Hand-over note after visiting a holiday-home operator

They want the terraces free of mosquitoes without sprays or bait. What they need is a very small quadcopter that finds and kills mosquitoes in flight, with a flat sonar base station that guides it and recharges it. A pilot series of 200 sets a year is planned.

**Drone**
- 40 g ready to fly, since it flies among guests.
- No larger than 110 × 110 × 50 mm.
- Three minutes in the air, then ready for the next flight within 30 minutes.
- A sideways bump of 4 N against furniture must not stop a rotor.
- It lands by itself, at any heading and up to 30 mm from its aim, and must charge there without anyone touching it.
- Staff change a worn battery without tools.

**Station**
- It finds insects with wingbeats of 400 to 600 Hz, up to 8 m away.
- It stands on low walls and side tables: at most 320 × 225 mm, and 30 mm high.
- The operator already has 12 V adapters with a 5.5 × 2.1 mm barrel plug. The station may draw 14 W.
- People will lean on it: 200 N from a hand in the middle of the landing area.

**Surroundings**
- Summer evenings of 10 to 35 °C, with dew at night and full sun by day.
- The station stays out in a shower. The drone is taken indoors when it rains.

How the insect is killed, how the drone is charged, and how and where the pieces are made are all open.

---

## What 40 g and 8 m demand

Each rotor must lift 10 g in hover, and reach at least 20 g for chasing. A mosquito's echo from 8 m is faint, so the large ears belong in the station. The drone carries only a small ultrasonic head for the last stretch. The worst loads are the 4 N bump on a guard and the 200 N hand on the station.

## Ears that fit under 30 mm

Small stock transducers work at 40 kHz, where the wavelength is 343 / 40,000 = 8.6 mm. A turning dish could be at most 30 mm high. Its beam would be about 8.6 / 30 = 0.29 rad wide, or 2.3 m at 8 m. A flat array of 67 × 101 mm narrows that to about 1.0 × 0.7 m, is steered by calculation and has no moving part.

The array has 16 × 24 microphones at 4.2 mm, less the four corners: 380. At 10 °C half a wavelength is still 337 / 40,000 / 2 = 4.21 mm, so no false second beam appears. The 32 emitters are 10 mm cans at 12 mm pitch. That is too coarse to avoid side lobes in the sent beam, and the receiving array has to sort them out.

Sound takes 16 / 343 = 47 ms to 8 m and back. An insect at 0.5 m/s moves 23 mm meanwhile, so the steering must predict.

## Landing pad beside the array

A solid pad over the microphones would deafen them, so the two lie side by side: a 198 mm pad, a 5 mm gap and a 75 mm sonar window, in a housing 290 × 200 × 19 mm. Pad and covered window both end 27 mm above the table.

The window is dark ASA, with a 2 mm hole for each microphone. An ePTFE membrane over it keeps rain out and polyester cloth guards the membrane. Foam gaskets seal the holes to the boards.

## Charging 30 mm off the mark

Contacts for any heading would need broad live surfaces lying in dew, so charging is inductive. One 50 mm coil serves a drone up to about 17 mm off its middle, which is not enough. Seven overlapping coils at 29 mm pitch stretch that to 33 mm. They lie three layers deep, 3 mm in all, inside an opening in the 3 mm top wall. Only the coil under the drone is switched on, which spares the 14 W.

## Propellers that lift and strike

The propellers do the killing. At 28,000 rpm a 40 mm tip moves at π × 0.04 × 467 = 59 m/s, and a net or an electric grid would only add mass.

Hover takes an estimated 4.8 A at 42 g, and I keep that figure for the drone's 39.5 g, so three minutes use 240 mAh of the 300 mAh cell. With 31 mm propellers the power would grow by 40 / 31, to 6.2 A and 310 mAh, which is more than the cell holds.

Each propeller sits directly on a bought size 1002 outrunner of 19,000 rpm/V, which gives 0.5 mN m per ampere. Hover needs about 0.5 mN m. At 45,000 rpm thrust and torque grow by (45 / 28)² = 2.6, to 26 g and 1.3 mN m. The speed controller allows 3 A, the rating of the motor plug, hence 1.5 mN m. The propeller's press fit should slip only near 20 mN m. Two bronze bushes carry the shaft, which slides in them at π × 1.5 mm × 750 /s = 3.5 m/s at the peak; their wear is to be tested.

## A guard with 1.4 mm to give

The frame is one piece of sintered PA12: four rings, their looped struts, the motor hubs and the battery cradle. A moulding would need a tool with many slides for these loops, which 200 a year do not justify.

The rings are 1.8 mm thick beside the blades and 1.2 mm at the edges, and leave about 1.4 mm at the blade tips. I estimate that 4 N takes 0.5 mm of that. The blades would then touch near 4 × 1.4 / 0.5 = 11 N.

## Cell above, coil below

The stick cell lies lengthwise under the body, and the receiving coil lies under the cell, 1.1 mm above the feet. With its ferrite the coil is 20 mm wide and the cell 13 mm, so 3.5 mm on each side looks past the cell's foils. The cell slides in from the rear until a printed latch springs up behind its hard cap.

The flight board floats on four silicone grommets between the rings. A thin sintered canopy covers it and holds the ultrasonic head behind a resin honeycomb.

## Leads and flat cables

Three leads from each motor follow a strut through a hook, which keeps them out of the propeller, to a plug under the flight board. The cell's leads run in a slit in the cradle's roof.

In the station four flat cables of 50 mm join the boards, each with 5 mm of slack. Each sending coil has its own plug. A soft thermal pad takes the signal chip's 1.5 W into the aluminium cover.

## Pieces for 200 sets

None of the made pieces needs a mould. Housing and window are milled from ASA plate, and the pad is routed from UV-stable polycarbonate. The cover is laser cut, and the station's gaskets are die cut. Frame and canopy are sintered. Motors, propellers, cell, coils, transducers and connectors are bought.

## Building and opening it

In the station the pad goes on first, then from below the coils and their ferrite. The window follows, then gaskets, boards, cables and cover.

On the drone the motors are screwed on from below and the flight board is lowered on its posts. The motor plugs go up from below before the receiving coil closes that way; later they are reached only from the side. Propellers, canopy, coil and cell follow. Two screws free the canopy, and eight open the station.

## Check against the brief

- **Drone mass, 40 g:** to be tested. With a 380 mAh cell of 11.8 g it would be nearly 42 g, counting the boards' components and the leads. The 300 mAh cell has a pouch 47 mm long instead of 59 mm and saves about 11.8 g × 80 / 380 = 2.5 g; weighing must confirm the 42 − 2.5 = 39.5 g or so that result. Grids for the blades, added ferrite and the boards' coating are not in this sum. Beyond three minutes' hover the cell leaves 60 mAh.
- **Drone size:** met, at about 100.4 × 100.4 × 41.4 mm of 110 × 110 × 50.
- **Three minutes in the air:** to be tested. Steady hover uses 240 of 300 mAh, and hard chasing uses more. The spare 60 mAh last only 60 × 3.6 / (12 − 4.8) = 30 s at the full 4 × 3 = 12 A.
- **Ready in 30 minutes:** 240 / 600 = 24 minutes at full current after steady hover. The taper at the end is to be tested. So is a 35 °C evening: the cell may warm by 18 K where only 10 K are allowed, and the pauses could then stretch the 24 minutes to 24 × 18 / 10 = 43, which would miss the 30. Before release, thicker or wider ferrite must hold the warming well under 10 × 30 / 24 = 12.5 K, to leave time for the taper. A chase that empties the cell costs 300 / 600 = 30 minutes before the taper, also a miss, so the drone must turn home earlier. The cell is bought with a rating for charging at 0.6 A, twice its capacity per hour.
- **4 N bump:** to be tested, with 0.9 mm expected to remain. The guard stores ½ × 11 N × 1.4 mm = 7.7 mJ before the blades touch, which is 39.5 g at 0.6 m/s. A faster crash stalls that rotor.
- **Landing 30 mm off, any heading:** 33 mm by layout; charging power, and guiding the drone down from an array beside the pad, are to be tested. The field also heats the cell: by an estimated 8 to 14 K with a 59 mm pouch, and by 59 / 47 as much, up to 18 K, with this one. At 35 °C that makes up to 53 °C. The charger therefore pauses at 45 °C, the usual limit for such cells, and over the link that guides the drone it has the station switch off the sending coil too, which may cost the 30 minutes.
- **Battery change without tools:** met: a finger presses the latch's 0.8 mm barb down, and the plug pulls out by hand. The latch has no stop against being bent too far, and must get one.
- **8 m, and wingbeats of 400 to 600 Hz:** to be tested. The beam is far wider than the drone, so fine bearings depend on the phase of weak echoes. Their level against the microphones' noise must be worked out first.
- **Station size:** met, at 290 × 202 × 27 mm of 320 × 225 × 30, with the inlet's collar.
- **Adapter plug:** met, by a 5.5 × 2.1 mm inlet for 12 V.
- **14 W:** to be tested. Left to itself the station could peak at 1.2 A, which is 14.4 W. The control board therefore limits the input to 1.1 A, which is 13.9 W from an adapter 5% high, and rests the emitters while the drone charges. At 12 V that gives 13.2 W: the logic takes 5.8 W and the cell 2.5 W, which leaves 4.9 W for losses.
- **200 N hand:** to be tested. A 100 mm wide strip of the 3 mm pad across the 109 mm coil opening sees 6 × 200 × 109 / 4 / (100 × 3²) = 36 MPa, below polycarbonate's 60 or so. The whole top may sag by some millimetres, while one board lies only 2.2 mm below the ferrite's edge. The sag has to be worked out, and ribs or posts must keep the top off that board.
- **Sun, dew, shower and 10 to 35 °C:** to be tested. The cover's vents face down. The plain inlet would let water in round its collar and through its back, so the collar is bedded in sealant and, once the nut is tight, nut and back are potted in thick epoxy, leads and all. The drone's open boards still need a coating against dew, and the cell's heat in full sun is to be worked out.
- **200 sets a year:** met by the choice of processes: about 200 / 52 = 4 sets a week, without a mould.

A hazard and an open question remain. The rings are open above and below, so a finger can reach the blades from there: safety among guests is missed. Grids over and under the blades must stop a child's finger yet admit mosquitoes; their openings and drag have to be worked out, and what they, the added ferrite and the coating weigh beyond the spare 0.5 g saved on frame and canopy. The drone's own head looks only ahead and may lose the insect before a blade meets it. Whether it still kills is to be tested; if not, the head must look toward the rotors too.

The model that follows doesn't have these grids. They are to be done next, and the drone's release waits for them.

design.py (build123d, millimetres) builds the pieces and their assembly, and ends with product, the parts list, where each made piece names the folder of its shop programs. Its other words: bodies: what moves as one, the first standing still; joins: how the copies of a body hold; joints: a tree, each at 0 in the pose drawn; loose: taken away before the rest moves; cables: drawn only; order: each copy with the way it comes from, and how far; show: about six seconds of the product at work; in_place: wound, tied or threaded where it sits; yearly: how many are made in a year; spec: the ratings, loads, sizes and flows of such a product; turn: leaves its place by turning; drives: what moves each axis; balances: it walks, flies, swims or balances. Part 1 of 2:

FILE: design.py
"""A 40 g mosquito-hunting quadcopter, hovering above its sonar and charging station."""
from math import acos, cos, degrees, pi, radians, sin, sqrt, tan

from build123d import *


# ---------------------------------------------------------------- Drone sizes
# The drone's own frame: z = 0 on the rims of the guard rings, nose toward -y, left side toward +x.
HOVER_AT = (-108.8, 69, 118.3)
HOVER_YAW, HOVER_PITCH, HOVER_ROLL = 28, 8.5, 11.5

ROTOR_OFFSET = 26.5
CORNERS = {"front left": (1, -1), "front right": (-1, -1), "rear right": (-1, 1), "rear left": (1, 1)}
ROTORS = [(sx * ROTOR_OFFSET, sy * ROTOR_OFFSET) for sx, sy in CORNERS.values()]

SINTER_PLAY = 0.3  # on each side of what fits into a sintered piece
# The ring is thickest beside the blades: a bump of 4 N takes 0.5 of the 1.4 at their tips, and they touch at 11 N
RING_BORE, RING_LIP, RING_DEPTH, RING_WALL, RING_BELLY, RING_FLARE = 42.6, 47, 5, 1.2, 1.8, 3.2
STRUT_D, STRUT_BEND, STRUT_SPLAY, INNER_SPLAY = 2.2, 9, 30, 36  # the innermost loops splay further, clear of the cell's way
STRUT_PATH = [(0, -15.2), (13.2, -18.1), (16.2, -0.7)]  # out from the fork, z
SADDLE_STRUT_PATH, SADDLE_STRUT_BEND = [(0, -15.2), (11.9, -16.5), (12.2, -6.9)], 6  # the loop beside the cell
ARM_ANGLE, FORK_RADIUS, ARM_D = 53, 7.3, 2.8
HUB_D, HUB_TOP, HUB_T, HUB_BORE = 11.8, -14.6, 1.3, 3.2
CUP_H, CUP_NOTCH, MOTOR_SCREW_HOLE = 1.6, 3, 1.6
FOOT_Z = -17.4  # the loops' lowest points, on which the drone lands
BRIDGE_RADIUS, BRIDGE_W, BRIDGE_TOP, BRIDGE_H = 25, 2.4, -1, 1.6
POST_RADIUS = 18  # whoop flight board pattern, 25.5 square, set crosswise
POST_D, POST_PILOT, POST_TOP = 2.5, 0.9, -0.9
SEAT_D, SEAT_TOP, SEAT_T = 5, -4.1, 1
POSTS = [(POST_RADIUS, 0), (-POST_RADIUS, 0), (0, -POST_RADIUS), (0, POST_RADIUS)]

CELL_W, CELL_L, CELL_H, CELL_R, CELL_FRONT, CELL_Z = 13, 53, 7, 0.8, -22, -14.8
CELL_SWELL = 0.7  # an aged pouch is a tenth thicker
CELL_CAP_L, CELL_CAP_H, CAP_SLOPE = 6, 9, 35  # the hard cap stands over the pouch, on sloping shoulders
CAP_Y = CELL_FRONT + CELL_L - CELL_CAP_L
CELL_PLUG, CELL_PIN_D, CELL_PIN_L, CELL_PIN_PITCH = (7, 6, 3.4), 1, 5.5, 1.9
# The receiving coil and its ferrite are wider than the cell, so that the charging field passes beside the cell's foils
RX_COIL_W, RX_COIL_L, RX_COIL_R, RX_BAND, RX_FERRITE_T, RX_WINDING_T = 20, 28, 4, 3, 0.3, 0.4

TUNNEL_W, TUNNEL_H = CELL_W + 2 * SINTER_PLAY, CELL_H + CELL_SWELL + 2 * SINTER_PLAY
CRADLE_WALL, CHEEK_T, CRADLE_BAR, SADDLE_Y = 0.8, 1.2, 2, 22.3
LEG_FOOT_Y, LEG_TOP_Y = 7, 14.5  # between the legs the motor plugs go straight up to their sockets
SADDLE_OUTLINE = [(5.3, SEAT_TOP), (5.3, -5.3), (7.6, -5.9), (9.4, -6.7), (9.4, -7.6)]  # the left half: x, z
FLOOR_FRONT, FLOOR_Z, SKID_Z = -21, CELL_Z - CRADLE_WALL, -16.7  # the skids stand 0.4 below the coil
MOUTH_L, MOUTH_FLARE, LEAD_SLOT = 3, 0.4, 6
LATCH_W, LATCH_ROOT_T, LATCH_BARB, LATCH_NOSE, LATCH_SLIT = 6.5, 1.3, 0.8, 3, 0.7
GRIP_W, GRIP_L, GRIP_T, GRIP_Z, GRIP_TILT = 8, 5, 3, -5.4, 10  # the foam slopes into the cell's way and keeps it from rattling
HOOK_AT, HOOK_ROOM, HOOK_W, HOOK_MOUTH = (10.4, 13.2, -11.3), (2.8, 1.6), 1.2, 1  # it keeps a motor's leads under the propeller

MOTOR_D, SHAFT_D, SHAFT_TOP = 12.5, 1.5, 14.6
MOTOR_PCD, MOTOR_THREAD, MOTOR_THREAD_PITCH, MOTOR_SCREW_L = 6.6, 1.4, 0.3, 3  # whoop motor foot, 3 x M1.4
MOTOR_FOOT_D, MOTOR_FOOT_T = 9.6, 1.7
TUBE_D, TUBE_TOP, BUSH_D, BUSH_L = 3.8, 5.4, 3, 1.5
STATOR_D, STATOR_Z, STATOR_H, STATOR_TEETH, MAGNETS, AIR_GAP = 10, 2.6, 2, 9, 12, 0.15
BELL_Z, BELL_TOP, BELL_WALL, BELL_CAP_T, PROP_SEAT = 2, 6.6, 0.4, 0.9, 8

PROP_D, PROP_PITCH, PROP_BLADES, PROP_STEEPEST = 40, 35, 3, 35
PROP_HUB_D, PROP_HUB_H, PROP_BORE = 6.4, 5.5, 1.49  # 0.01 tight on the plain shaft: about 30 N to pull off, 20 mN m to slip
BLADE_Z, BLADE_EDGE, BLADE_CAMBER = 3, 0.12, 0.05
BLADE_ROWS = [  # radius, width, sweep, thickness
    (2, 3, 0, 0.9), (5.5, 5, 0.1, 0.7), (9, 6.6, 0.2, 0.55), (13, 6.8, 0, 0.45), (17, 5.4, -0.5, 0.35), (PROP_D / 2 - 0.1, 2.4, -0.8, 0.25)]

CANOPY_WALL, CANOPY_EAVE, EAVE_FROM_Y = 0.9, 0.5, -20  # behind the face the roof stands out over the flanks
CANOPY_ROWS = [  # y, half width at the foot, half width and z at the hip, the same at the shoulder, z of the crown
    (-26, 3.8, 8.5, 11, 9.7, 18.2, 24.1),
    (-22, 4.1, 8.8, 11.5, 9.8, 18, 24),
    (-18, 5.2, 9.7, 12, 9.8, 17.2, 23.3),
    (-14, 7, 10.4, 8.5, 9.4, 15.8, 22.1),
    (-10, 9.4, 10.5, 4, 8.7, 14.3, 20.4),
    (-5, 9.2, 8.4, 4, 7.6, 12.8, 18),
    (0, 9.4, 8.4, 5, 6.8, 11.4, 15.6),
    (6, 9.2, 7.6, 4.2, 5.8, 9.7, 12.9),
    (12, 7.4, 5.8, 3.5, 4.8, 8, 10.6),
    (18, 5, 4, 3, 4.2, 6.4, 8.8),
    (24, 3.4, 2.8, 2.6, 3.7, 5.2, 7.4),
]
WING_ROWS = [(4, 15, 8.6), (8, 12.6, 6.8), (13, 8, 3.8), (18, 5.2, 2.2), (23, 3.6, 1.3)]  # x, half width, z of the ridge
WING_BOSS_D, WING_SCREW_SEAT, WING_HOLE, WING_COUNTERBORE = 4.4, 0.4, 1.4, 2.9
FACE_AT, FACE_TILT, FACE_BLEND, CHIN_W, CHIN_H = (0, -22.5, 14), 8, 0.5, 6, 2.9
JOWL_CORNERS, JOWL_PEAK = [(9.2, -19.5, 16.4), (6.4, -2, 10.2), (9.7, -11.5, 3.4)], (11, -15.6, 11.2)  # the facets on each flank
JAW_RIB, JAW_RIB_D = [(8.7, -20.8, 15.4), (7.9, -21, 8.9), (4.3, -21.6, -0.3)], 1.1
GRILLE_OUTLINE = [(0, 8.8), (5.5, 7.6), (8.2, 4), (7.6, -1.4), (5.1, -6.9), (0, -10.1)]  # the left half, on the face
GRILLE_T, GRILLE_LEDGE = 1, 0.7
COMB_PITCH, COMB_WEB = 1.75, 0.6

TRANSDUCER_D, TRANSDUCER_H, TRANSDUCER_PINS, TRANSDUCER_HOLE = 10, 7, 5, 0.9  # open 40 kHz type
HEAD_AXIS_V, HEAD_GASKET_T, HEAD_SQUEEZE = -0.5, 2, 0.65
HEAD_BOARD_T = 0.8
HEAD_BOARD_OUTLINE = [(4.6, 6), (6.2, 4), (6.2, -1), (3.3, -7.4)]  # the left half
HEAD_WIRE_V, HEAD_WIRE_PITCH, HEAD_WAYS = -6.3, 1.27, 5
HEAD_PORT = (-3.1, 4)  # the microphone listens past the transducer
HEAD_BOARD_DEPTH = GRILLE_T + HEAD_GASKET_T - HEAD_SQUEEZE + TRANSDUCER_H

FLIGHT_BOARD_Z, FLIGHT_BOARD_T, FLIGHT_BOARD_TIP, FLIGHT_BOARD_GAP = -3, 1, 19.8, 0.6
GROMMET_D, GROMMET_NECK, GROMMET_SLOT, GROMMET_SQUEEZE = 5, 3.5, 2.4, 0.3
MOTOR_SOCKET_AT, HEAD_SOCKET_Y, COIL_SOCKET_Y = (9.2, 3.2), 8.7, -11.8
CELL_PADS = [(CELL_PIN_PITCH, 13.1), (-CELL_PIN_PITCH, 13.1)]  # plus, minus
NTC_PAD, ANTENNA_PAD, ANTENNA_D = (-5.2, 11.2), (5.2, 11.2), 0.5
MICRO_PITCH, MICRO_L, MICRO_H, MICRO_WALL = 1.2, 4.5, 1.55, 0.5  # Molex Pico-EZmate
PLUG_GRIP = 0.04  # every plug is this much wider than its socket, for its friction lock

# ---------------------------------------------------------------- Station sizes
# The station's own frame: z = 0 on the housing's underside, origin in its middle.
FOOT_D, FOOT_H, FOOT_SPAN = 16, 5, (268, 162)  # just inside the side walls
HOUSING_W, HOUSING_D, HOUSING_H, REAR_CUT = 290, 200, 19, 5
HOUSING_WALL, INNER_RADIUS = 4, 3.5
DECK_Z, SONAR_DECK_Z, SONAR_BAY_X = 16, 14, 32  # undersides of the top wall
COVER_T, COVER_RIM, COVER_RADIUS, COVER_PLAY, COVER_HOLE = 1.5, 2, 6.5, 0.3, 3.4
LUG_D, LUG_PILOT, LUG_DEPTH = 9, 2.3, 9.5
LUGS = [(x, y) for x in (-137.5, -64, 9.5, 137.5) for y in (-92.5, 92.5)]
BOSS_D, BOSS_PILOT, BOSS_DEPTH, BOARD_HOLE = 7, 1.75, 5, 2.4
VENT_L, VENT_W, VENT_PITCH, VENT_COUNT, VENT_FIELDS = 30, 2, 6, 7, [(-98, 30), (-98, -40)]
INLET_X, INLET_Z, INLET_THREAD, INLET_HOLE = -105, 9.2, 8, 8.2  # 5.5 x 2.1 panel socket, M8 x 1
INLET_NUT_FLATS, INLET_NUT_T = 13, 4

PAD_W, PAD_T, PAD_AT = 198, 3, (-41, -1)
# Seven sending coils overlap in three layers, so that a drone within 33 of the pad's middle stands within 17 of one of them
TX_COIL_D, TX_COIL_BORE, TX_WINDING_T, TX_PITCH, TX_PLAY = 50, 32, 1, 29, 0.3
TX_COILS = [  # direction and distance from the pad's middle, layer under the pad; in the order of their sockets
    (180, TX_PITCH, 1), (120, TX_PITCH, 2), (60, TX_PITCH, 1), (210, 0, 3), (0, TX_PITCH, 2), (240, TX_PITCH, 2), (300, TX_PITCH, 1)]
TX_FERRITE_W, TX_FERRITE_T, TX_LEAD_RADIUS, TX_LEAD_HOLE = 120, 0.5, 23, 8  # a coil's plug passes the hole
WINDOW_W, WINDOW_L, WINDOW_R, WINDOW_T, WINDOW_AT = 75, 190, 8, 2.4, (100.5, -2.5)
MESH_T = 0.5
MEMBRANE_T = 0.1
SPIGOT_W, SPIGOT_L, SPIGOT_PLAY, SPIGOT_H = 68, 179, 0.15, 3.7
LEAD_IN = 0.4

MIC_PITCH, MIC_COLUMNS, MIC_ROWS, MIC_ARRAY_Y = 4.2, 16, 24, -41  # under half a wavelength at 40 kHz
MIC_PORT, SOUND_HOLE, GASKET_HOLE = 0.5, 2, 2.4
ARRAY_GASKET_T, ARRAY_SQUEEZE = 3, 1  # soft foam, 3 kPa, which bows the board by 0.2
MIC_CELLS = [(i, j) for j in range(MIC_ROWS) for i in range(MIC_COLUMNS) if 0 < i < MIC_COLUMNS - 1 or 0 < j < MIC_ROWS - 1]
MICS = [((i - (MIC_COLUMNS - 1) / 2) * MIC_PITCH, (j - (MIC_ROWS - 1) / 2) * MIC_PITCH) for i, j in MIC_CELLS]  # 380
EMITTER_PITCH, EMITTER_ROW_PITCH, EMITTER_ARRAY_Y, EMITTER_BORE = 12, 10, 50, 10.5
EMITTER_GASKET, EMITTER_GASKET_HOLE = (64, 74), 9.8  # the same foam; it hugs each can
EMITTER_ROWS = [5, 4, 5, 4, 5, 4, 5]
EMITTERS = [((i - (n - 1) / 2) * EMITTER_PITCH, (j - len(EMITTER_ROWS) // 2) * EMITTER_ROW_PITCH)
            for j, n in enumerate(EMITTER_ROWS) for i in range(n)]  # 32

BOARD_T, BOARD_CORNER_CUT = 1.6, 13.5
HIGH_BOSS_Z, LOW_BOSS_Z = HOUSING_H - SPIGOT_H - ARRAY_GASKET_T + ARRAY_SQUEEZE, 7.1
BOARDS = {  # origin in the station, the boss face that it is screwed to, its edges and holes about its origin
    "Microphone board": dict(at=(WINDOW_AT[0], MIC_ARRAY_Y), top=HIGH_BOSS_Z, x=(-68, 40), y=(-54.5, 52.5),
                             holes=[(-62, -41), (-62, 0), (-62, 41), (37, -32), (37, 32)]),
    "Emitter board": dict(at=(WINDOW_AT[0], EMITTER_ARRAY_Y), top=HIGH_BOSS_Z, x=(-68, 40), y=(-37.5, 40),
                          holes=[(x, y) for x in (-56, 37) for y in (-31, 21)]),
    "FPGA board": dict(at=(-32.5, -35), top=LOW_BOSS_Z, x=(-29, 29), y=(-46, 104), holes=[(-24, -30), (10, -41), (-24, 99), (24, 99)]),
    "Control board": dict(at=(-118.5, 0), top=HIGH_BOSS_Z, x=(-21, 21), y=(-78, 70),
                          holes=[(14.5, -73), (12.5, -4), (12.5, 48), (-5.5, -73), (-5.5, 65)]),
}
RIBBON_SPAN, RIBBON_T, RIBBON_PITCH, RIBBON_GRIP, RIBBON_BEND = 36, 0.3, 0.5, 3, 4  # 0.5 mm flat cable
RIBBON_BOW = [(14.5, 0), (17.5, 9.3), (25, 9.3), (32, HIGH_BOSS_Z - LOW_BOSS_Z)]  # it takes up 5 of slack in a cable of 50
ZIF_L, ZIF_H, ZIF_SETBACK, ZIF_SLOT_Z = 5.6, 2, 1, 0.9  # Hirose FH12
WIDE_WAYS, NARROW_WAYS, NARROW_RIBBON_Y = 40, 20, 34
WIDE_RIBBON_YS = [MIC_ARRAY_Y + half * MIC_ROWS * MIC_PITCH / 4 for half in (-1, 1)]  # one for each half of the array
PH_PITCH, PH_W, PH_L, PH_H, PH_BACK, PH_WALL, PH_HOLE = 2, 5.9, 7.6, 4.8, 1.35, 0.6, 0.75  # JST PH
INLET_SOCKET_AT, COIL_SOCKETS_AT = (13.5, 62.5), [(13.5, -12 - 9 * k) for k in range(len(TX_COILS))]  # on the control board
FPGA_W, FPGA_H, THERMAL_PAD_T = 17, 1.5, 3

ON_BASE = (Align.CENTER, Align.CENTER, Align.MIN)
HANGING = (Align.CENTER, Align.CENTER, Align.MAX)
FACE = Plane(FACE_AT, x_dir=(1, 0, 0), z_dir=(0, -cos(radians(FACE_TILT)), sin(radians(FACE_TILT))))


# ---------------------------------------------------------------- Drone: made pieces
def loop_strut(corners, bend):
    with BuildPart() as strut:
        with BuildLine(Plane.XZ) as path:
            FilletPolyline(*corners, radius=bend)
        with BuildSketch(Plane(path.wire() @ 0, z_dir=path.wire() % 0)):
            Circle(STRUT_D / 2)
        sweep(path=path.wire())
    return strut.part


def rotor_guard():
    """The rear left guard about its rotor's axis: the motor hub, three arms that each fork into two loops, and a flared ring."""
    bore, lip, cup, arm_z = RING_BORE / 2, RING_LIP / 2, MOTOR_FOOT_D / 2 + SINTER_PLAY, STRUT_PATH[0][1]
    to_ring, to_saddle = loop_strut(STRUT_PATH, STRUT_BEND), loop_strut(SADDLE_STRUT_PATH, SADDLE_STRUT_BEND)
    with BuildPart() as guard:
        with BuildSketch(Plane.XZ.shift_origin((0, 0, HUB_TOP))):  # a cup that centres the motor's foot
            Polygon((0, 0), (0, -HUB_T), (HUB_D / 2 - 0.6, -HUB_T), (HUB_D / 2, 0), (HUB_D / 2 + 0.2, CUP_H), (cup + 0.2, CUP_H),
                    (cup, CUP_H - 0.5), (cup, 0), align=None)
        revolve(axis=Axis.Z)
        with Locations(Rot(Z=ARM_ANGLE + 120) * Pos(cup, 0, HUB_TOP)):
            Box(CUP_NOTCH, CUP_NOTCH, CUP_H, align=ON_BASE, mode=Mode.SUBTRACT)  # the leads' way out
        for k in range(3):
            with Locations(Rot(Z=ARM_ANGLE + 120 * k)):
                with Locations(Location((cup + 0.1, 0, arm_z), (0, 90, 0))):
                    Cylinder(ARM_D / 2, FORK_RADIUS - cup + 0.7, align=ON_BASE)
                for side in (1, -1):
                    splay = INNER_SPLAY if (k, side) == (1, -1) else STRUT_SPLAY
                    with Locations(Location((FORK_RADIUS, side * 0.1, 0), (0, 0, side * splay))):
                        add(to_saddle if (k, side) == (1, 1) else to_ring)
        with BuildSketch(Plane.XZ):  # the loops' ends stay inside the ring's wall
            Polygon((0, -RING_FLARE), (bore + 0.5, -RING_FLARE), (lip - RING_WALL + 0.2, 0), (0, 0), align=None)
            Polygon((0, -RING_DEPTH - 1), (bore - 0.1, -RING_DEPTH - 1), (bore + 0.5, -RING_FLARE), (0, -RING_FLARE), align=None)
        revolve(axis=Axis.Z, mode=Mode.SUBTRACT)
        with BuildSketch(Plane.XZ) as wall:
            with BuildLine():
                inside = Polyline((lip + 0.1, 0), (lip - RING_WALL, 0), (bore + 0.3, -RING_FLARE), (bore, -RING_DEPTH), (bore + RING_WALL, -RING_DEPTH))
                ThreePointArc(inside @ 1, (bore + 0.3 + RING_BELLY, -RING_FLARE), inside @ 0)
            make_face()
            fillet(wall.vertices().group_by(Axis.Y)[-1] + wall.vertices().group_by(Axis.Y)[0], 0.3)
        revolve(axis=Axis.Z)
        with Locations((0, 0, HUB_TOP)):
            Hole(HUB_BORE / 2)
            with PolarLocations(MOTOR_PCD / 2, 3, ARM_ANGLE):
                Hole(MOTOR_SCREW_HOLE / 2)
    return guard.part


def cradle():
    """The cell slides in from astern, up a ramp on which its cap then seats, and a latch springs up behind the cap.
    Under the floor the charging coil lies between two skids."""
    cheek, outside, roof = TUNNEL_W / 2, TUNNEL_W / 2 + CHEEK_T, CELL_Z + TUNNEL_H
    skid_end, mouth = RX_COIL_L / 2 + SINTER_PLAY + CHEEK_T, CAP_Y + MOUTH_L
    skid_side = RX_COIL_W / 2 + SINTER_PLAY + CHEEK_T
    ramp_end = CAP_Y + (CELL_Z - SKID_Z) / tan(radians(CAP_SLOPE))
    catch, tongue = CELL_FRONT + CELL_L + SINTER_PLAY, SKID_Z + CRADLE_WALL
    barb = CELL_Z - (CELL_CAP_H - CELL_H) / 2 + LATCH_BARB
    with BuildPart() as holder:
        # two saddles and the mouth span the cell; the rear ones are slit, so that its lead is laid in from below
        for y, length, half in ((-SADDLE_Y, CRADLE_BAR, SADDLE_OUTLINE), (SADDLE_Y, CRADLE_BAR, SADDLE_OUTLINE),
                                (CAP_Y + MOUTH_L / 2, MOUTH_L, [*SADDLE_OUTLINE[:3], (outside, roof), (outside, SKID_Z)])):
            with BuildSketch(Plane.XZ.offset(-y)):
                Polygon(*half[::-1], *[(-x, z) for x, z in half], align=None)
                with Locations((0, roof)):
                    RectangleRounded(TUNNEL_W, 2 * TUNNEL_H, CELL_R, align=HANGING[1:], mode=Mode.SUBTRACT)
                    if y > 0:
                        Rectangle(LEAD_SLOT, TUNNEL_H, mode=Mode.SUBTRACT)
            extrude(amount=length / 2, both=True)
        with BuildSketch(Plane.XY.offset(SKID_Z)):
            flare = [(cheek - MOUTH_FLARE, CAP_Y), (cheek + MOUTH_FLARE, mouth)]
            Polygon(*flare, *[(-x, y) for x, y in flare[::-1]], align=None)
        extrude(amount=roof - CELL_R / 2 - SKID_Z, mode=Mode.SUBTRACT)
        # floor and ramp
        with BuildSketch(Plane.YZ):
            Polygon((FLOOR_FRONT, FLOOR_Z), (CAP_Y - CRADLE_BAR, FLOOR_Z), (CAP_Y, SKID_Z), (ramp_end, SKID_Z), (CAP_Y, CELL_Z),
                    (FLOOR_FRONT, CELL_Z), align=None)
        extrude(amount=cheek + MOUTH_FLARE, both=True)
        # skids
        with BuildSketch(Plane.XY.offset(SKID_Z)):
            RectangleRounded(2 * skid_side, 2 * skid_end, RX_COIL_R + SINTER_PLAY + CHEEK_T)
        extrude(amount=CELL_Z - SKID_Z)
        with BuildSketch(Plane.XY.offset(SKID_Z)):
            RectangleRounded(RX_COIL_W + 2 * SINTER_PLAY, RX_COIL_L + 2 * SINTER_PLAY, RX_COIL_R + SINTER_PLAY)
        extrude(amount=FLOOR_Z - SKID_Z, mode=Mode.SUBTRACT)
        # room for the motor plugs and the latch; under the foam the floor is only as wide as that
        with BuildSketch(Plane.XY.offset(SKID_Z)):
            with GridLocations(CELL_W + skid_side, 0, 2, 1):
                Rectangle(skid_side, 2 * LEG_FOOT_Y)
            with Locations((0, skid_end)):
                Rectangle(LATCH_W + 2 * LATCH_SLIT, mouth - skid_end, align=ON_BASE[1:])
            with Locations((0, -skid_end)), GridLocations(GRIP_W + cheek, 0, 2, 1):
                Rectangle(cheek, -FLOOR_FRONT, align=HANGING[1:])
        extrude(amount=CELL_Z - SKID_Z, mode=Mode.SUBTRACT)
        # latch: a finger presses its nose down to let the cell out
        with BuildSketch(Plane.YZ):
            Polygon((skid_end - CHEEK_T / 2, SKID_Z), (catch + LATCH_NOSE, SKID_Z), (catch + LATCH_NOSE, SKID_Z + CRADLE_WALL / 2),
                    (catch + CRADLE_WALL, barb), (catch, barb), (catch, tongue), (CAP_Y, tongue),
                    (CAP_Y - CRADLE_BAR, SKID_Z + LATCH_ROOT_T), (skid_end - CHEEK_T / 2, SKID_Z + LATCH_ROOT_T), align=None)
        extrude(amount=LATCH_W / 2, both=True)
        # four legs hang the floor from the rings; each has a hook that takes a motor's leads from below
        with BuildPart(mode=Mode.PRIVATE) as leg:
            with BuildSketch(Plane.YZ.offset(cheek)):
                edge = [(LEG_FOOT_Y, FLOOR_Z), (LEG_FOOT_Y, CELL_Z + 0.5), (LEG_TOP_Y, roof - 1), (LEG_TOP_Y, SEAT_TOP - 0.2)]
                Polygon(*[(y + CRADLE_BAR + 0.3, z) for y, z in edge], *edge[::-1], align=None)
            extrude(amount=CHEEK_T)
            with BuildSketch(Plane.XZ.offset(-HOOK_AT[1])):
                with Locations(HOOK_AT[::2]):
                    with Locations((HOOK_ROOM[0] / 2 + CRADLE_WALL, 0)):
                        Rectangle(HOOK_ROOM[0] + CRADLE_WALL, HOOK_ROOM[1] + 2 * CRADLE_WALL, align=(Align.MAX, Align.CENTER))
                    with Locations((-HOOK_ROOM[0] / 2, HOOK_ROOM[1] / 2)):
                        Rectangle(HOOK_MOUTH + CHEEK_T / 2, CRADLE_WALL, align=(Align.MAX, Align.MIN))
                    Rectangle(*HOOK_ROOM, mode=Mode.SUBTRACT)
            extrude(amount=HOOK_W / 2, both=True)
        add(four_corners(leg.part))
    return holder.part


def four_corners(rear_left):
    rear = [rear_left, rear_left.mirror(Plane.YZ)]
    return rear + [shape.mirror(Plane.XZ) for shape in rear]


def make_frame():
    with BuildPart() as frame:
        # bridges from ring to ring, a web under the front one, and the bars that carry the posts
        with BuildSketch(Plane.XY.offset(BRIDGE_TOP)):
            with PolarLocations(BRIDGE_RADIUS, 4):
                Rectangle(BRIDGE_W, 10)
        extrude(amount=-BRIDGE_H)
        with Locations((0, (CRADLE_WALL - BRIDGE_W) / 2 - BRIDGE_RADIUS + 0.3, BRIDGE_TOP)):
            Box(10, CRADLE_WALL, RING_DEPTH + BRIDGE_TOP - 0.4, align=HANGING)
        with BuildSketch(Plane.XY.offset(SEAT_TOP)):
            with PolarLocations(POST_RADIUS, 4):
                Rectangle(CRADLE_BAR, 15)
                Circle(SEAT_D / 2)
            with Locations(*ROTORS):
                Circle(RING_BORE / 2 + 0.4, mode=Mode.SUBTRACT)
        extrude(amount=-SEAT_T)
        with Locations(*[(x, y, SEAT_TOP) for x, y in POSTS]):
            Cylinder(POST_D / 2, POST_TOP - SEAT_TOP, align=ON_BASE)
        with Locations(GRIP):
            Box(GRIP_W, GRIP_L, CRADLE_WALL, align=HANGING)  # the foam's seat
        add(cradle())
        # nothing of these stands in a ring's bore
        with Locations(*[(x, y, -RING_DEPTH + 0.15) for x, y in ROTORS]):
            Cone(RING_BORE / 2 + 0.35, RING_LIP / 2 - 0.5, RING_DEPTH, align=ON_BASE, mode=Mode.SUBTRACT)
        add(four_corners(rotor_guard().moved(Pos(ROTOR_OFFSET, ROTOR_OFFSET))))
        with Locations(*[(x, y, POST_TOP) for x, y in POSTS]):
            Cylinder(POST_PILOT / 2, POST_TOP - GRIP_Z + 0.5, align=HANGING, mode=Mode.SUBTRACT)
    return frame.part


def canopy_form(wall):
    """The canopy's body and its two wings as one solid, made smaller all round by wall. It reaches below z = 0."""
    below = -0.5 - wall
    with BuildPart() as form:
        for y, foot, hip, hip_z, shoulder, shoulder_z, crown in CANOPY_ROWS:
            foot, hip, shoulder, crown = foot - 1.15 * wall, hip - 1.1 * wall, shoulder - wall, crown - 1.1 * wall
            eave = shoulder - CANOPY_EAVE * (y > EAVE_FROM_Y) - 0.05
            flank = [(shoulder, shoulder_z), (eave, shoulder_z - 1.2), (hip, hip_z), (foot, below)]
            with BuildSketch(Plane.XZ.offset(-min(y, CANOPY_ROWS[-1][0] - wall))):
                with BuildLine():
                    Spline([(shoulder * cos(k * pi / 6), shoulder_z + (crown - shoulder_z) * sin(k * pi / 6)) for k in range(7)])
                    Polyline(*[(-x, z) for x, z in flank], *flank[::-1])
                make_face()
        loft()
        for side in (1, -1):
            for x, half, ridge in WING_ROWS[:-1] if wall else WING_ROWS:
                half, ridge = half - 1.2 * wall, ridge - 1.2 * wall
                low = below - 0.2
                flank = (0.6 * half, low + 0.62 * (ridge - low))
                with BuildSketch(Plane.YZ.offset(side * (x - wall))):
                    with BuildLine():
                        Spline((half, low), flank, (0, ridge), (-flank[0], flank[1]), (-half, low))
                        Line((-half, low), (half, low))
                    make_face()
            loft()
    return form.part


def flank_relief():
    """On the left flank: a jowl of three facets, and a rib behind the face."""
    with BuildPart() as relief:
        loft([Face(Wire.make_polygon(JOWL_CORNERS)), Vertex(JOWL_PEAK)])
        with BuildLine() as path:
            Spline(*JAW_RIB)
        with BuildSketch(Plane(path.wire() @ 0, z_dir=path.wire() % 0)):
            Circle(JAW_RIB_D / 2)
        sweep(path=path.wire())
    return relief.part


def grille_outline(grow=0.0):
    """The shield shape of the honeycomb face."""
    half = [Vector(p) + Vector(p).normalized() * grow for p in GRILLE_OUTLINE]
    with BuildSketch() as shield:
        with BuildLine():
            Spline(*half[::-1], *[Vector(-p.X, p.Y) for p in half[1:-1]], periodic=True)
        make_face()
    return shield.sketch


def head_board_outline(grow=0.0):
    with BuildSketch() as outline:
        Polygon(*HEAD_BOARD_OUTLINE[::-1], *[(-u, v) for u, v in HEAD_BOARD_OUTLINE], align=None)
        if grow:
            offset(amount=grow, kind=Kind.INTERSECTION)
    return outline.sketch


def make_canopy():
    seat = HEAD_BOARD_DEPTH + HEAD_BOARD_T
    with BuildPart() as room:
        add(canopy_form(CANOPY_WALL))
        split(bisect_by=FACE.offset(-GRILLE_T - CANOPY_WALL), keep=Keep.BOTTOM)
        # a bulkhead stays for the head board
        with BuildSketch(FACE.offset(-HEAD_BOARD_DEPTH)):
            with Locations((0, -3.5)):
                Rectangle(30, 20, align=ON_BASE[1:])
        extrude(amount=-HEAD_BOARD_T - CANOPY_WALL, mode=Mode.SUBTRACT)
        with Locations(*POSTS[:2]):
            Cylinder(WING_BOSS_D / 2 + 0.4, 20, mode=Mode.SUBTRACT)
    with BuildPart() as canopy:
        add(canopy_form(0))
        split(bisect_by=FACE, keep=Keep.BOTTOM)
        fillet(canopy.faces().sort_by(Axis.Y)[0].edges().sort_by(Axis.Z)[1:], FACE_BLEND)
        add([flank_relief(), flank_relief().mirror(Plane.YZ)])
        add(room.part, mode=Mode.SUBTRACT)
        split(bisect_by=Plane.XY)
        # the chin's arch lets cooling air in over the flight board
        with BuildSketch(FACE):
            with Locations((0, -FACE_AT[2] / cos(radians(FACE_TILT)))):
                Ellipse(CHIN_W / 2, CHIN_H)
        extrude(amount=-GRILLE_T - CANOPY_WALL - 0.1, mode=Mode.SUBTRACT)
        # the grille's recess, the mouth, the head board's seat and the way through behind it
        for outline, start, depth in ((grille_outline(SINTER_PLAY), 0, GRILLE_T), (grille_outline(-GRILLE_LEDGE), 0, 3),
                                      (head_board_outline(SINTER_PLAY), seat - 2, 2), (head_board_outline(-0.7), seat, 1.2)):
            with BuildSketch(FACE.offset(-start)):
                add(outline)
            extrude(amount=-depth, mode=Mode.SUBTRACT)
        # the wings are screwed to the side posts
        with Locations(*[(x, y, POST_TOP) for x, y in POSTS[:2]]):
            Cylinder(WING_BOSS_D / 2, -POST_TOP, align=ON_BASE)
            Cylinder(WING_HOLE / 2, 8, mode=Mode.SUBTRACT)
        with Locations(*[(x, y, WING_SCREW_SEAT) for x, y in POSTS[:2]]):
            Cylinder(WING_COUNTERBORE / 2, 4, align=ON_BASE, mode=Mode.SUBTRACT)
    return canopy.part


def make_grille():
    field = grille_outline(-1.1).face()
    columns = [(i * COMB_PITCH * sqrt(3) / 2, (j + i % 2 / 2) * COMB_PITCH + 0.3) for i in range(-5, 6) for j in range(-6, 6)]
    with BuildPart() as grille:
        with BuildSketch():
            add(grille_outline())
            with Locations(*[cell for cell in columns if field.is_inside(cell)]):
                RegularPolygon((COMB_PITCH - COMB_WEB) / 2, 6, major_radius=False, mode=Mode.SUBTRACT)
        extrude(amount=GRILLE_T)
    return grille.part


def make_flight_board():
    with BuildPart() as board:
        with BuildSketch():
            Rectangle(2 * FLIGHT_BOARD_TIP, 2 * FLIGHT_BOARD_TIP)
            with Locations(*ROTORS):
                Circle(RING_LIP / 2 + FLIGHT_BOARD_GAP, mode=Mode.SUBTRACT)
            with PolarLocations(POST_RADIUS, 4):
                Circle(GROMMET_NECK / 2, mode=Mode.SUBTRACT)
                Rectangle(GROMMET_D, GROMMET_SLOT, align=(Align.MIN, Align.CENTER), mode=Mode.SUBTRACT)
            with Locations(ANTENNA_PAD):
                Circle(ANTENNA_D / 2 + 0.05, mode=Mode.SUBTRACT)
        extrude(amount=FLIGHT_BOARD_T)
    return board.part


def make_head_board():
    with BuildPart() as board:
        with BuildSketch():
            add(head_board_outline())
            with Locations((0, HEAD_AXIS_V)), GridLocations(TRANSDUCER_PINS, 0, 2, 1):
                Circle(TRANSDUCER_HOLE / 2, mode=Mode.SUBTRACT)
            with Locations(HEAD_PORT):
                Circle(MIC_PORT / 2, mode=Mode.SUBTRACT)
        extrude(amount=HEAD_BOARD_T)
    return board.part


def ring(outside, inside, height):
    with BuildPart() as plain:
        with BuildSketch():
            Circle(outside / 2)
            Circle(inside / 2, mode=Mode.SUBTRACT)
        extrude(amount=height)
    return plain.part


def make_head_gasket():
    return ring(TRANSDUCER_D + 1, TRANSDUCER_D - 2.4, HEAD_GASKET_T)


def make_grip_pad():
    with BuildPart() as pad:
        Box(GRIP_W, GRIP_L, GRIP_T, align=ON_BASE)
    return pad.part


# ---------------------------------------------------------------- Drone: bought pieces
def make_motor_base():
    with BuildPart() as base:
        with BuildSketch():
            Circle(MOTOR_FOOT_D / 2)
            with PolarLocations(MOTOR_FOOT_D / 2 + 0.8, 3, 60):
                Circle(2.6, mode=Mode.SUBTRACT)
            with PolarLocations(MOTOR_PCD / 2, 3):
                Circle(MOTOR_THREAD / 2, mode=Mode.SUBTRACT)
        extrude(amount=MOTOR_FOOT_T)
        Cylinder(TUBE_D / 2, TUBE_TOP, align=ON_BASE)
        Hole(BUSH_D / 2)
    return base.part


def make_motor_bush():
    return ring(BUSH_D, SHAFT_D + 0.04, BUSH_L)


def make_motor_stator():
    with BuildPart() as stator:
        with BuildSketch(Plane.XY.offset(STATOR_Z)):
            Circle(STATOR_D / 2)
            Circle(STATOR_D / 2 - 0.5, mode=Mode.SUBTRACT)
            with PolarLocations(STATOR_D / 2, STATOR_TEETH, 180 / STATOR_TEETH):
                Rectangle(2, 0.7, mode=Mode.SUBTRACT)
            Circle(TUBE_D / 2 + 0.8)
            Circle(TUBE_D / 2, mode=Mode.SUBTRACT)
        extrude(amount=STATOR_H)
        with Locations((0, 0, STATOR_Z + STATOR_H / 2)), PolarLocations(3.55, STATOR_TEETH):
            Box(2.1, 1.6, STATOR_H + 1)  # a wound tooth
    return stator.part


def make_motor_magnets():
    outside, inside = MOTOR_D / 2 - BELL_WALL, STATOR_D / 2 + AIR_GAP
    with BuildPart() as magnets:
        with BuildSketch(Plane.XY.offset(STATOR_Z - 0.25)):
            Circle(outside)
            Circle(inside, mode=Mode.SUBTRACT)
            with PolarLocations(inside, MAGNETS):
                Rectangle(0.8, 0.4, mode=Mode.SUBTRACT)
        extrude(amount=STATOR_H + 0.5)
    return magnets.part


def make_motor_bell():
    rim, cap, shaft = MOTOR_D / 2, BELL_TOP - BELL_CAP_T, SHAFT_D / 2
    with BuildPart() as bell:
        with BuildSketch(Plane.XZ):  # from the shaft's retaining clip up, round the bell, to the propeller's seat
            Polygon((0, -0.8), (shaft, -0.8), (shaft, -0.4), (1.3, -0.4), (1.3, -0.05), (shaft, -0.05), (shaft, TUBE_TOP + 0.05),
                    (1.3, TUBE_TOP + 0.05), (1.3, cap), (rim - BELL_WALL, cap), (rim - BELL_WALL, BELL_Z), (rim, BELL_Z),
                    (rim, BELL_TOP - 0.5), (rim - 0.5, BELL_TOP), (1.8, BELL_TOP), (1.8, PROP_SEAT), (shaft, PROP_SEAT),
                    (shaft, SHAFT_TOP - 0.2), (shaft - 0.2, SHAFT_TOP), (0, SHAFT_TOP), align=None)
        revolve(axis=Axis.Z)
        with BuildSketch(Plane.XY.offset(BELL_TOP)):
            with PolarLocations(4, 6, 30):
                RectangleRounded(2.4, 2.6, 0.7)  # cooling windows
        extrude(amount=-BELL_CAP_T, mode=Mode.SUBTRACT)
    return bell.part


def propeller(hand):
    """Three thin, cambered blades; hand is 1 for anticlockwise, -1 for clockwise."""
    with BuildPart() as blade:
        for radius, width, sweep_back, thickness in BLADE_ROWS:
            slope, middle = hand * min(PROP_PITCH / (2 * pi * radius), tan(radians(PROP_STEEPEST))), hand * sweep_back
            a, b, c = [Vector(y, BLADE_Z + slope * y) for y in (middle - width / 2, middle + hand * width / 8, middle + width / 2)]
            land, crest = Vector(0, BLADE_EDGE / 2), b + (0, BLADE_CAMBER * width)
            with BuildSketch(Plane.YZ.offset(radius)):
                with BuildLine():
                    Line(a + land, a - land)
                    Spline(a - land, crest - (0, thickness / 2), c - land)
                    Line(c - land, c + land)
                    Spline(c + land, crest + (0, thickness / 2), a + land)
                make_face()
        loft()
    with BuildPart() as prop:
        hub, bore = PROP_HUB_D / 2, PROP_BORE / 2
        with BuildSketch(Plane.XZ) as profile:
            Polygon((bore + 0.3, 0), (hub - 0.05, 0), (hub, BLADE_Z), (hub - 0.1, PROP_HUB_H), (bore, PROP_HUB_H), (bore, 0.3), align=None)
            fillet(profile.vertices().group_by(Axis.Y)[-1].sort_by(Axis.X)[-1], 0.7)
        revolve(axis=Axis.Z)
        with PolarLocations(0, PROP_BLADES, 60):
            add(blade.part)
    return prop.part


def make_clockwise_propeller():
    return propeller(-1)


def make_anticlockwise_propeller():
    return propeller(1)


def make_motor_screw():
    with BuildPart() as screw:
        Cylinder(1.2, 0.7, align=ON_BASE)
        fillet(screw.edges().group_by(Axis.Z)[-1], 0.25)
        with Locations((0, 0, 0.7)), PolarLocations(0, 2, 0, 180):
            Box(1.4, 0.35, 0.8, mode=Mode.SUBTRACT)
        Cylinder(MOTOR_THREAD / 2, MOTOR_SCREW_L, align=HANGING)
        chamfer(screw.edges().group_by(Axis.Z)[0], 0.18)
    return screw.part


def tapping_screw(d, length, head_d, head_h):
    with BuildPart() as screw:
        with BuildSketch(Plane.XZ) as profile:
            Polygon((0, -length), (0.1 * d, -length), (d / 2, 0.8 * d - length), (d / 2, 0), (head_d / 2, 0), (head_d / 2, head_h),
                    (0, head_h), align=None)
            fillet(profile.vertices().group_by(Axis.Y)[-1].sort_by(Axis.X)[-1], 0.5 * head_h)
        revolve(axis=Axis.Z)
        with Locations((0, 0, head_h)), PolarLocations(0, 2, 0, 180):
            Box(d, 0.25 * d, head_h, mode=Mode.SUBTRACT)
    return screw.part


def make_canopy_screw():
    return tapping_screw(1.2, 5, 2.3, 1)


def make_wide_head_screw():
    return tapping_screw(1.2, 4, 4, 0.8)


def make_grommet():
    flange = (POST_TOP - SEAT_TOP - FLIGHT_BOARD_T) / 2 + GROMMET_SQUEEZE  # drawn free
    with BuildPart() as grommet:
        with Locations((0, 0, -flange), (0, 0, FLIGHT_BOARD_T)):
            Cylinder(GROMMET_D / 2, flange, align=ON_BASE)
        Cylinder(GROMMET_NECK / 2, FLIGHT_BOARD_T, align=ON_BASE)
        fillet(grommet.edges().group_by(Axis.Z)[0] + grommet.edges().group_by(Axis.Z)[-1], 0.5)
        Hole(POST_D / 2)
    return grommet.part


def make_cell():
    """The pouch. Like its cap, contacts and plug it is built along z from the cap's root."""
    with BuildPart() as cell:
        Box(CELL_W, CELL_H, CELL_L - CELL_CAP_L, align=HANGING)
        fillet(cell.edges().sort_by(Axis.Z)[:8], CELL_R)
    return cell.part


def make_cell_contact():
    with BuildPart() as contact:
        Cylinder(CELL_PIN_D / 2, CELL_PIN_L, align=ON_BASE)
        chamfer(contact.edges().sort_by(Axis.Z)[-1], 0.3)
    return contact.part


def cell_plug(grip):
    width, length, height = CELL_PLUG
    with BuildPart() as plug:
        with Locations((0, 0, CELL_CAP_L)):
            Box(width + grip, height, length)
            with Locations((width / 4, -height / 2)):
                Box(1, 1, length)  # key
    return plug.part


def make_end_cap():
    """It holds the cell's protection circuit and the socket for the plug."""
    with BuildPart() as cap:
        with BuildSketch(Plane.YZ):
            half = [(CELL_H / 2, 0), (CELL_CAP_H / 2, (CELL_CAP_H - CELL_H) / 2 / tan(radians(CAP_SLOPE))), (CELL_CAP_H / 2, CELL_CAP_L)]
            Polygon(*half, *[(-y, z) for y, z in half[::-1]], align=None)
        extrude(amount=CELL_W / 2, both=True)
        with BuildSketch():
            RectangleRounded(CELL_W, CELL_CAP_H, CELL_R)
        extrude(amount=CELL_CAP_L, mode=Mode.INTERSECT)
        add(cell_plug(0), mode=Mode.SUBTRACT)
        with GridLocations(CELL_PIN_PITCH, 0, 3, 1):
            Hole(CELL_PIN_D / 2)
    return cap.part


def make_cell_plug():
    with BuildPart() as plug:
        add(cell_plug(PLUG_GRIP))
        with GridLocations(CELL_PIN_PITCH, 0, 3, 1):
            Cylinder(CELL_PIN_D / 2, CELL_CAP_L, align=ON_BASE, mode=Mode.SUBTRACT)
    return plug.part


def make_receiving_ferrite():
    with BuildPart() as ferrite:
        with BuildSketch():
            RectangleRounded(RX_COIL_W, RX_COIL_L, RX_COIL_R)
        extrude(amount=RX_FERRITE_T)
    return ferrite.part


def make_receiving_coil():
    with BuildPart() as coil:
        with BuildSketch():
            for inset, mode in ((0.5, Mode.ADD), (0.5 + RX_BAND, Mode.SUBTRACT)):
                RectangleRounded(RX_COIL_W - 2 * inset, RX_COIL_L - 2 * inset, RX_COIL_R - inset, mode=mode)
        extrude(amount=RX_WINDING_T)
    return coil.part


def make_antenna():
    """A quarter wave of wire, from its hole in the flight board up and along inside the canopy."""
    with BuildPart() as antenna:
        with BuildLine() as path:
            FilletPolyline((0, 0, -0.3), (0, 0, 3), (-3.7, -3, 11), (-3.7, -21, 17), radius=1.5)
        with BuildSketch(Plane.XY.offset(-0.3)):
            Circle(ANTENNA_D / 2)
        sweep(path=path.wire())
    return antenna.part


def make_transducer():
    with BuildPart() as transducer:
        Cylinder(TRANSDUCER_D / 2, TRANSDUCER_H, align=ON_BASE)
        with Locations((0, 0, TRANSDUCER_H - 3)):
            Cylinder(TRANSDUCER_D / 2 - 1.2, 3, align=ON_BASE, mode=Mode.SUBTRACT)
            Cone(0.8, 3.2, 2, align=ON_BASE)  # the radiating cone on the piezo disc
        with GridLocations(TRANSDUCER_PINS, 0, 2, 1):
            Cylinder(0.35, 2.4, align=HANGING)
    return transducer.part


def micro_plug(ways, grip=PLUG_GRIP):
    """It drops into its socket from above; the wires leave toward +y, and a rib on one side keys it."""
    width = (ways + 0.5) * MICRO_PITCH
    with BuildPart() as plug:
        with Locations((0, MICRO_WALL / 2, 0.3)):
            Box(width + grip, MICRO_L - MICRO_WALL, MICRO_H - 0.3, align=ON_BASE)
            with Locations((width / 2, 0)):
                Box(0.5, 1, MICRO_H - 0.3, align=ON_BASE)
    return plug.part


def micro_socket(ways):
    with BuildPart() as socket:
        Box((ways + 1.5) * MICRO_PITCH, MICRO_L, MICRO_H - 0.15, align=ON_BASE)
        add(micro_plug(ways, 0), mode=Mode.SUBTRACT)
    return socket.part


def make_motor_socket():
    return micro_socket(3)


def make_motor_plug():
    return micro_plug(3)


def make_head_socket():
    return micro_socket(HEAD_WAYS)


def make_head_plug():
    return micro_plug(HEAD_WAYS)


def make_coil_socket():
    return micro_socket(2)


def make_coil_plug():
    return micro_plug(2)


# ---------------------------------------------------------------- Station: made pieces
def housing_outline(inset=0.0):
    """The housing's plan with its cut rear corners; inset, its corners are rounded for the cutter."""
    with BuildSketch() as plan:
        if inset:
            RectangleRounded(HOUSING_W - 2 * inset, HOUSING_D - 2 * inset, COVER_RADIUS + COVER_RIM - inset)
        else:
            Rectangle(HOUSING_W, HOUSING_D)
            chamfer(plan.vertices().group_by(Axis.Y)[-1], REAR_CUT)
    return plan.sketch


def cavity_outline():
    """The room inside the walls, round the lugs for the cover's screws."""
    with BuildSketch() as cavity:
        Rectangle(HOUSING_W - 2 * HOUSING_WALL, HOUSING_D - 2 * HOUSING_WALL)
        for x, y in LUGS:
            with Locations((x, y)):
                Rectangle(LUG_D, LUG_D, mode=Mode.SUBTRACT)
        fillet(cavity.vertices(), INNER_RADIUS)
    return cavity.sketch


def window_outline():
    with BuildSketch() as outline:
        RectangleRounded(WINDOW_W, WINDOW_L, WINDOW_R)
    return outline.sketch


def spigot_outline(play=0.0):
    with BuildSketch() as outline:
        RectangleRounded(SPIGOT_W + 2 * play, SPIGOT_L + 2 * play, WINDOW_R + play)
    return outline.sketch


def sending_places():
    """Each sending coil's underside, about the middle of the pad's underside; its leads leave toward its +x."""
    return [Rot(Z=angle) * Pos(distance, 0, -layer * TX_WINDING_T) for angle, distance, layer in TX_COILS]


def bosses(top):
    """Where the bosses stand that end at that height."""
    return [(b["at"][0] + x, b["at"][1] + y) for b in BOARDS.values() if b["top"] == top for x, y in b["holes"]]


def boss_plan(top):
    """The bosses that end at that height; those by the right wall are tongues of it."""
    wall = HOUSING_W / 2 - HOUSING_WALL
    with BuildSketch() as plan:
        for x, y in bosses(top):
            if wall - x > BOSS_D:
                with Locations((x, y)):
                    Circle(BOSS_D / 2)
            else:
                with BuildLine():
                    reach, flank = x - BOSS_D / 2 + 1, BOSS_D / 2 + INNER_RADIUS
                    FilletPolyline((wall, y - 2 * flank), (wall, y - flank - 2), (reach, y - BOSS_D / 2), (reach, y + BOSS_D / 2),
                                   (wall, y + flank + 2), (wall, y + 2 * flank), radius=INNER_RADIUS)
                    Polyline((wall, y + 2 * flank), (wall + 1, y), (wall, y - 2 * flank))
                make_face()
    return plan.sketch


def make_housing():
    with BuildPart() as housing:
        extrude(housing_outline(), amount=HOUSING_H)
        extrude(housing_outline(COVER_RIM), amount=COVER_T, mode=Mode.SUBTRACT)
        extrude(cavity_outline(), amount=SONAR_DECK_Z, mode=Mode.SUBTRACT)
        # the top wall is thinner under the landing pad
        with BuildSketch() as bay:
            add(cavity_outline())
            split(bisect_by=Plane.YZ.offset(SONAR_BAY_X), keep=Keep.BOTTOM)
            fillet(bay.vertices().group_by(Axis.X)[-1], INNER_RADIUS)
        extrude(amount=DECK_Z, mode=Mode.SUBTRACT)
        for top in (HIGH_BOSS_Z, LOW_BOSS_Z):
            with BuildSketch(Plane.XY.offset(top)):
                add(boss_plan(top))
            extrude(amount=HOUSING_H - 1 - top)
            with Locations(*[(x, y, top) for x, y in bosses(top)]):
                Cylinder(BOSS_PILOT / 2, BOSS_DEPTH, align=ON_BASE, mode=Mode.SUBTRACT)
        with Locations(*[(x, y, COVER_T) for x, y in LUGS]):
            Cylinder(LUG_PILOT / 2, LUG_DEPTH, align=ON_BASE, mode=Mode.SUBTRACT)
        # openings for the sonar window and the charging coils, which its six lobes locate
        with BuildSketch(Plane.XY.offset(SONAR_DECK_Z)):
            with Locations(WINDOW_AT):
                add(spigot_outline(SPIGOT_PLAY))
            with Locations(PAD_AT):
                Circle(TX_PITCH)
                with PolarLocations(TX_PITCH, len(TX_COILS) - 1, rotate=False):
                    Circle(TX_COIL_D / 2 + TX_PLAY)
        extrude(amount=HOUSING_H - SONAR_DECK_Z, mode=Mode.SUBTRACT)
        with Locations(Location((INLET_X, HOUSING_D / 2, INLET_Z), (90, 0, 0))):
            Cylinder(INLET_HOLE / 2, HOUSING_WALL, align=ON_BASE, mode=Mode.SUBTRACT)
    return housing.part

def make_bottom_cover():
    with BuildPart() as cover:
        with BuildSketch():
            add(housing_outline(COVER_RIM + COVER_PLAY))
            with Locations(*LUGS):
                Circle(COVER_HOLE / 2, mode=Mode.SUBTRACT)
            with Locations(*VENT_FIELDS), GridLocations(VENT_PITCH, 0, VENT_COUNT, 1):
                SlotOverall(VENT_L, VENT_W, rotation=90, mode=Mode.SUBTRACT)
        extrude(amount=COVER_T)
    return cover.part


def make_landing_pad():
    with BuildPart() as pad:
        Box(PAD_W, PAD_W, PAD_T, align=ON_BASE)
    return pad.part


def make_sonar_window():
    with BuildPart() as window:
        extrude(window_outline(), amount=WINDOW_T)
        extrude(spigot_outline(), amount=-SPIGOT_H)
        chamfer(window.edges().group_by(Axis.Z)[0], LEAD_IN)
        with Locations((0, EMITTER_ARRAY_Y - WINDOW_AT[1], WINDOW_T)), Locations(*EMITTERS):
            Hole(EMITTER_BORE / 2)
        with Locations((0, MIC_ARRAY_Y - WINDOW_AT[1], WINDOW_T)), Locations(*MICS):
            Hole(SOUND_HOLE / 2)
    return window.part


def make_acoustic_mesh():
    """Cloth that guards the membrane, bonded round its edge, clear of the holes."""
    with BuildPart() as mesh:
        extrude(window_outline(), amount=MESH_T)
    return mesh.part


def make_array_gasket():
    with BuildPart() as gasket:
        with BuildSketch():
            RectangleRounded(MIC_COLUMNS * MIC_PITCH + 0.6, MIC_ROWS * MIC_PITCH + 0.6, WINDOW_R)
        extrude(amount=ARRAY_GASKET_T)
        with Locations(*MICS):
            Hole(GASKET_HOLE / 2)
    return gasket.part


def make_emitter_gasket():
    with BuildPart() as gasket:
        with BuildSketch():
            RectangleRounded(*EMITTER_GASKET, WINDOW_R)
        extrude(amount=ARRAY_GASKET_T)
        with Locations(*EMITTERS):
            Hole(EMITTER_GASKET_HOLE / 2)
    return gasket.part


def station_board(name, drills=(), drill_d=0, cut_corners=False):
    """A bare board with its screw holes and the holes of its ports or leaded parts."""
    (x0, x1), (y0, y1) = BOARDS[name]["x"], BOARDS[name]["y"]
    with BuildPart() as board:
        with BuildSketch() as outline:
            Polygon((x0, y0), (x1, y0), (x1, y1), (x0, y1), align=None)
            if cut_corners:  # room for the housing's corner lug
                chamfer(outline.vertices().group_by(Axis.X)[-1].sort_by(Axis.Y)[-1 if BOARDS[name]["at"][1] > 0 else 0], BOARD_CORNER_CUT)
        extrude(amount=BOARD_T)
        with Locations(*BOARDS[name]["holes"]):
            Hole(BOARD_HOLE / 2)
        if drills:
            with Locations(*drills):
                Hole(drill_d / 2)
    return board.part


def make_microphone_board():
    return station_board("Microphone board", MICS, MIC_PORT, cut_corners=True)


def make_emitter_board():
    pins = [(x + side * TRANSDUCER_PINS / 2, y) for x, y in EMITTERS for side in (1, -1)]
    return station_board("Emitter board", pins, TRANSDUCER_HOLE, cut_corners=True)


def make_fpga_board():
    return station_board("FPGA board")


def make_control_board():
    pins = [(place * Pos(side * PH_PITCH / 2, 0)).position for place in PH_SOCKETS for side in (1, -1)]
    return station_board("Control board", pins, PH_HOLE)


# ---------------------------------------------------------------- Station: bought pieces
def make_foot():
    with BuildPart() as foot:
        Cone(FOOT_D / 2 - 1.1, FOOT_D / 2, FOOT_H, align=HANGING)
        fillet(foot.edges().group_by(Axis.Z)[0], 1.5)
    return foot.part


def make_cover_screw():
    return tapping_screw(2.9, 9.5, 5.5, 2.4)


def make_board_screw():
    return tapping_screw(2.2, 6, 4.2, 1.8)


def make_power_inlet():
    with BuildPart() as inlet:
        Cylinder(5, 2, align=ON_BASE)
        Cylinder(INLET_THREAD / 2, 8, align=HANGING)
        Cylinder(3.25, 13, align=HANGING)
        with Locations((0, 0, -7.5)):
            Cylinder(2.85, 9.5, align=ON_BASE, mode=Mode.SUBTRACT)
            Cylinder(1, 8.5, align=ON_BASE)
    return inlet.part


def make_inlet_nut():
    with BuildPart() as nut:
        with BuildSketch():
            RegularPolygon(INLET_NUT_FLATS / 2, 6, major_radius=False)
            Circle(INLET_THREAD / 2, mode=Mode.SUBTRACT)
        extrude(amount=INLET_NUT_T)
    return nut.part


def make_acoustic_membrane():
    """It lets sound through and keeps rain out of the emitters and the sound holes."""
    with BuildPart() as membrane:
        extrude(window_outline(), amount=MEMBRANE_T)
    return membrane.part


def make_sending_ferrite():
    with BuildPart() as sheet:
        Box(TX_FERRITE_W, TX_FERRITE_W, TX_FERRITE_T, align=HANGING)
        with Locations(*[coil * Pos(TX_LEAD_RADIUS, 0) for coil in sending_places()]):
            Hole(TX_LEAD_HOLE / 2)
    return sheet.part


def make_sending_coil():
    return ring(TX_COIL_D, TX_COIL_BORE, TX_WINDING_T)


def make_fpga():
    with BuildPart() as chip:
        Box(FPGA_W, FPGA_W, FPGA_H, align=HANGING)
    return chip.part


def make_thermal_pad():
    with BuildPart() as pad:
        Box(FPGA_W - 2, FPGA_W - 2, THERMAL_PAD_T, align=HANGING)
    return pad.part


def zif_socket(ways):
    """Its mouth lies at the origin and faces +x."""
    width = (ways + 1) * RIBBON_PITCH
    with BuildPart() as socket:
        Box(ZIF_L, width + 2.6, ZIF_H, align=(Align.MAX, Align.CENTER, Align.MIN))
        with Locations((0, 0, ZIF_SLOT_Z)):
            Box(2 * RIBBON_GRIP, width, RIBBON_T, mode=Mode.SUBTRACT)
    return socket.part


def flat_cable(ways):
    """From a socket on the FPGA board, at the origin, up to one on a higher board."""
    reach, rise = RIBBON_SPAN + 2 * ZIF_SETBACK, HIGH_BOSS_Z - LOW_BOSS_Z
    with BuildPart() as cable:
        with BuildLine(Plane.XZ) as path:
            FilletPolyline((-RIBBON_GRIP, 0), *RIBBON_BOW, (reach + RIBBON_GRIP, rise), radius=RIBBON_BEND)
        with BuildSketch(Plane.YZ.offset(-RIBBON_GRIP)):
            Rectangle((ways + 1) * RIBBON_PITCH, RIBBON_T)
        sweep(path=path.wire())
    return cable.part


def make_wide_socket():
    return zif_socket(WIDE_WAYS)


def make_narrow_socket():
    return zif_socket(NARROW_WAYS)


def make_wide_flat_cable():
    return flat_cable(WIDE_WAYS)


def make_narrow_flat_cable():
    return flat_cable(NARROW_WAYS)


def power_plug(grip):
    """It enters its socket from +y; the rib on top keys it."""
    with BuildPart() as plug:
        with Locations((0, PH_WALL, PH_WALL)):
            Box(PH_W - 2 * PH_WALL + grip, PH_L, PH_H - 2 * PH_WALL, align=(Align.CENTER, Align.MIN, Align.MIN))
            Box(1.2, PH_L, PH_H - PH_WALL, align=(Align.CENTER, Align.MIN, Align.MIN))
    return plug.part


def make_power_plug():
    return power_plug(PLUG_GRIP)


def make_power_socket():
    with BuildPart() as socket:
        with Locations((0, -PH_BACK)):
            Box(PH_W, PH_L, PH_H, align=(Align.CENTER, Align.MIN, Align.MIN))
        add(power_plug(0), mode=Mode.SUBTRACT)
        with GridLocations(PH_PITCH, 0, 2, 1):
            Cylinder(0.3, 3, align=HANGING)
    return socket.part


# ---------------------------------------------------------------- Places
STATION = Pos(0, 0, FOOT_H)
DRONE = Pos(HOVER_AT) * Rot(Z=HOVER_YAW) * Rot(X=HOVER_PITCH) * Rot(Y=HOVER_ROLL)
FACE_DOWN = Rot(Y=180)

MOTORS = [DRONE * Pos(sx * ROTOR_OFFSET, sy * ROTOR_OFFSET, HUB_TOP) * Rot(Z=sy * (90 + sx * (ARM_ANGLE - 90))) for sx, sy in CORNERS.values()]
PROP_ANGLES = [30, 95, 25, 30]
PROPS = [DRONE * Pos(x, y, HUB_TOP + PROP_SEAT) * Rot(Z=angle) for (x, y), angle in zip(ROTORS, PROP_ANGLES)]
MOTOR_SCREWS = [motor * Rot(Z=120 * k) * Pos(MOTOR_PCD / 2, 0, -HUB_T) * FACE_DOWN for motor in MOTORS for k in range(3)]
FLIGHT_BOARD = DRONE * Pos(Z=FLIGHT_BOARD_Z)
MOTOR_SOCKETS = [Pos(sx * MOTOR_SOCKET_AT[0], sy * MOTOR_SOCKET_AT[1]) * Rot(Z=90 - 90 * sy) * FACE_DOWN for sx, sy in CORNERS.values()]
HEAD_SOCKET = Pos(0, HEAD_SOCKET_Y, FLIGHT_BOARD_T) * Rot(Z=180)
COIL_SOCKET = Pos(0, COIL_SOCKET_Y) * FACE_DOWN
HEAD = DRONE * FACE.location
GRIP = Pos(0, -POST_RADIUS, GRIP_Z) * Rot(X=GRIP_TILT) * FACE_DOWN
CELL = DRONE * Pos(0, CAP_Y, CELL_Z + CELL_H / 2) * Rot(X=-90)
RX_COIL_Z = FLOOR_Z - RX_FERRITE_T - RX_WINDING_T
SENDING_COILS = [Pos(*PAD_AT, HOUSING_H) * coil for coil in sending_places()]
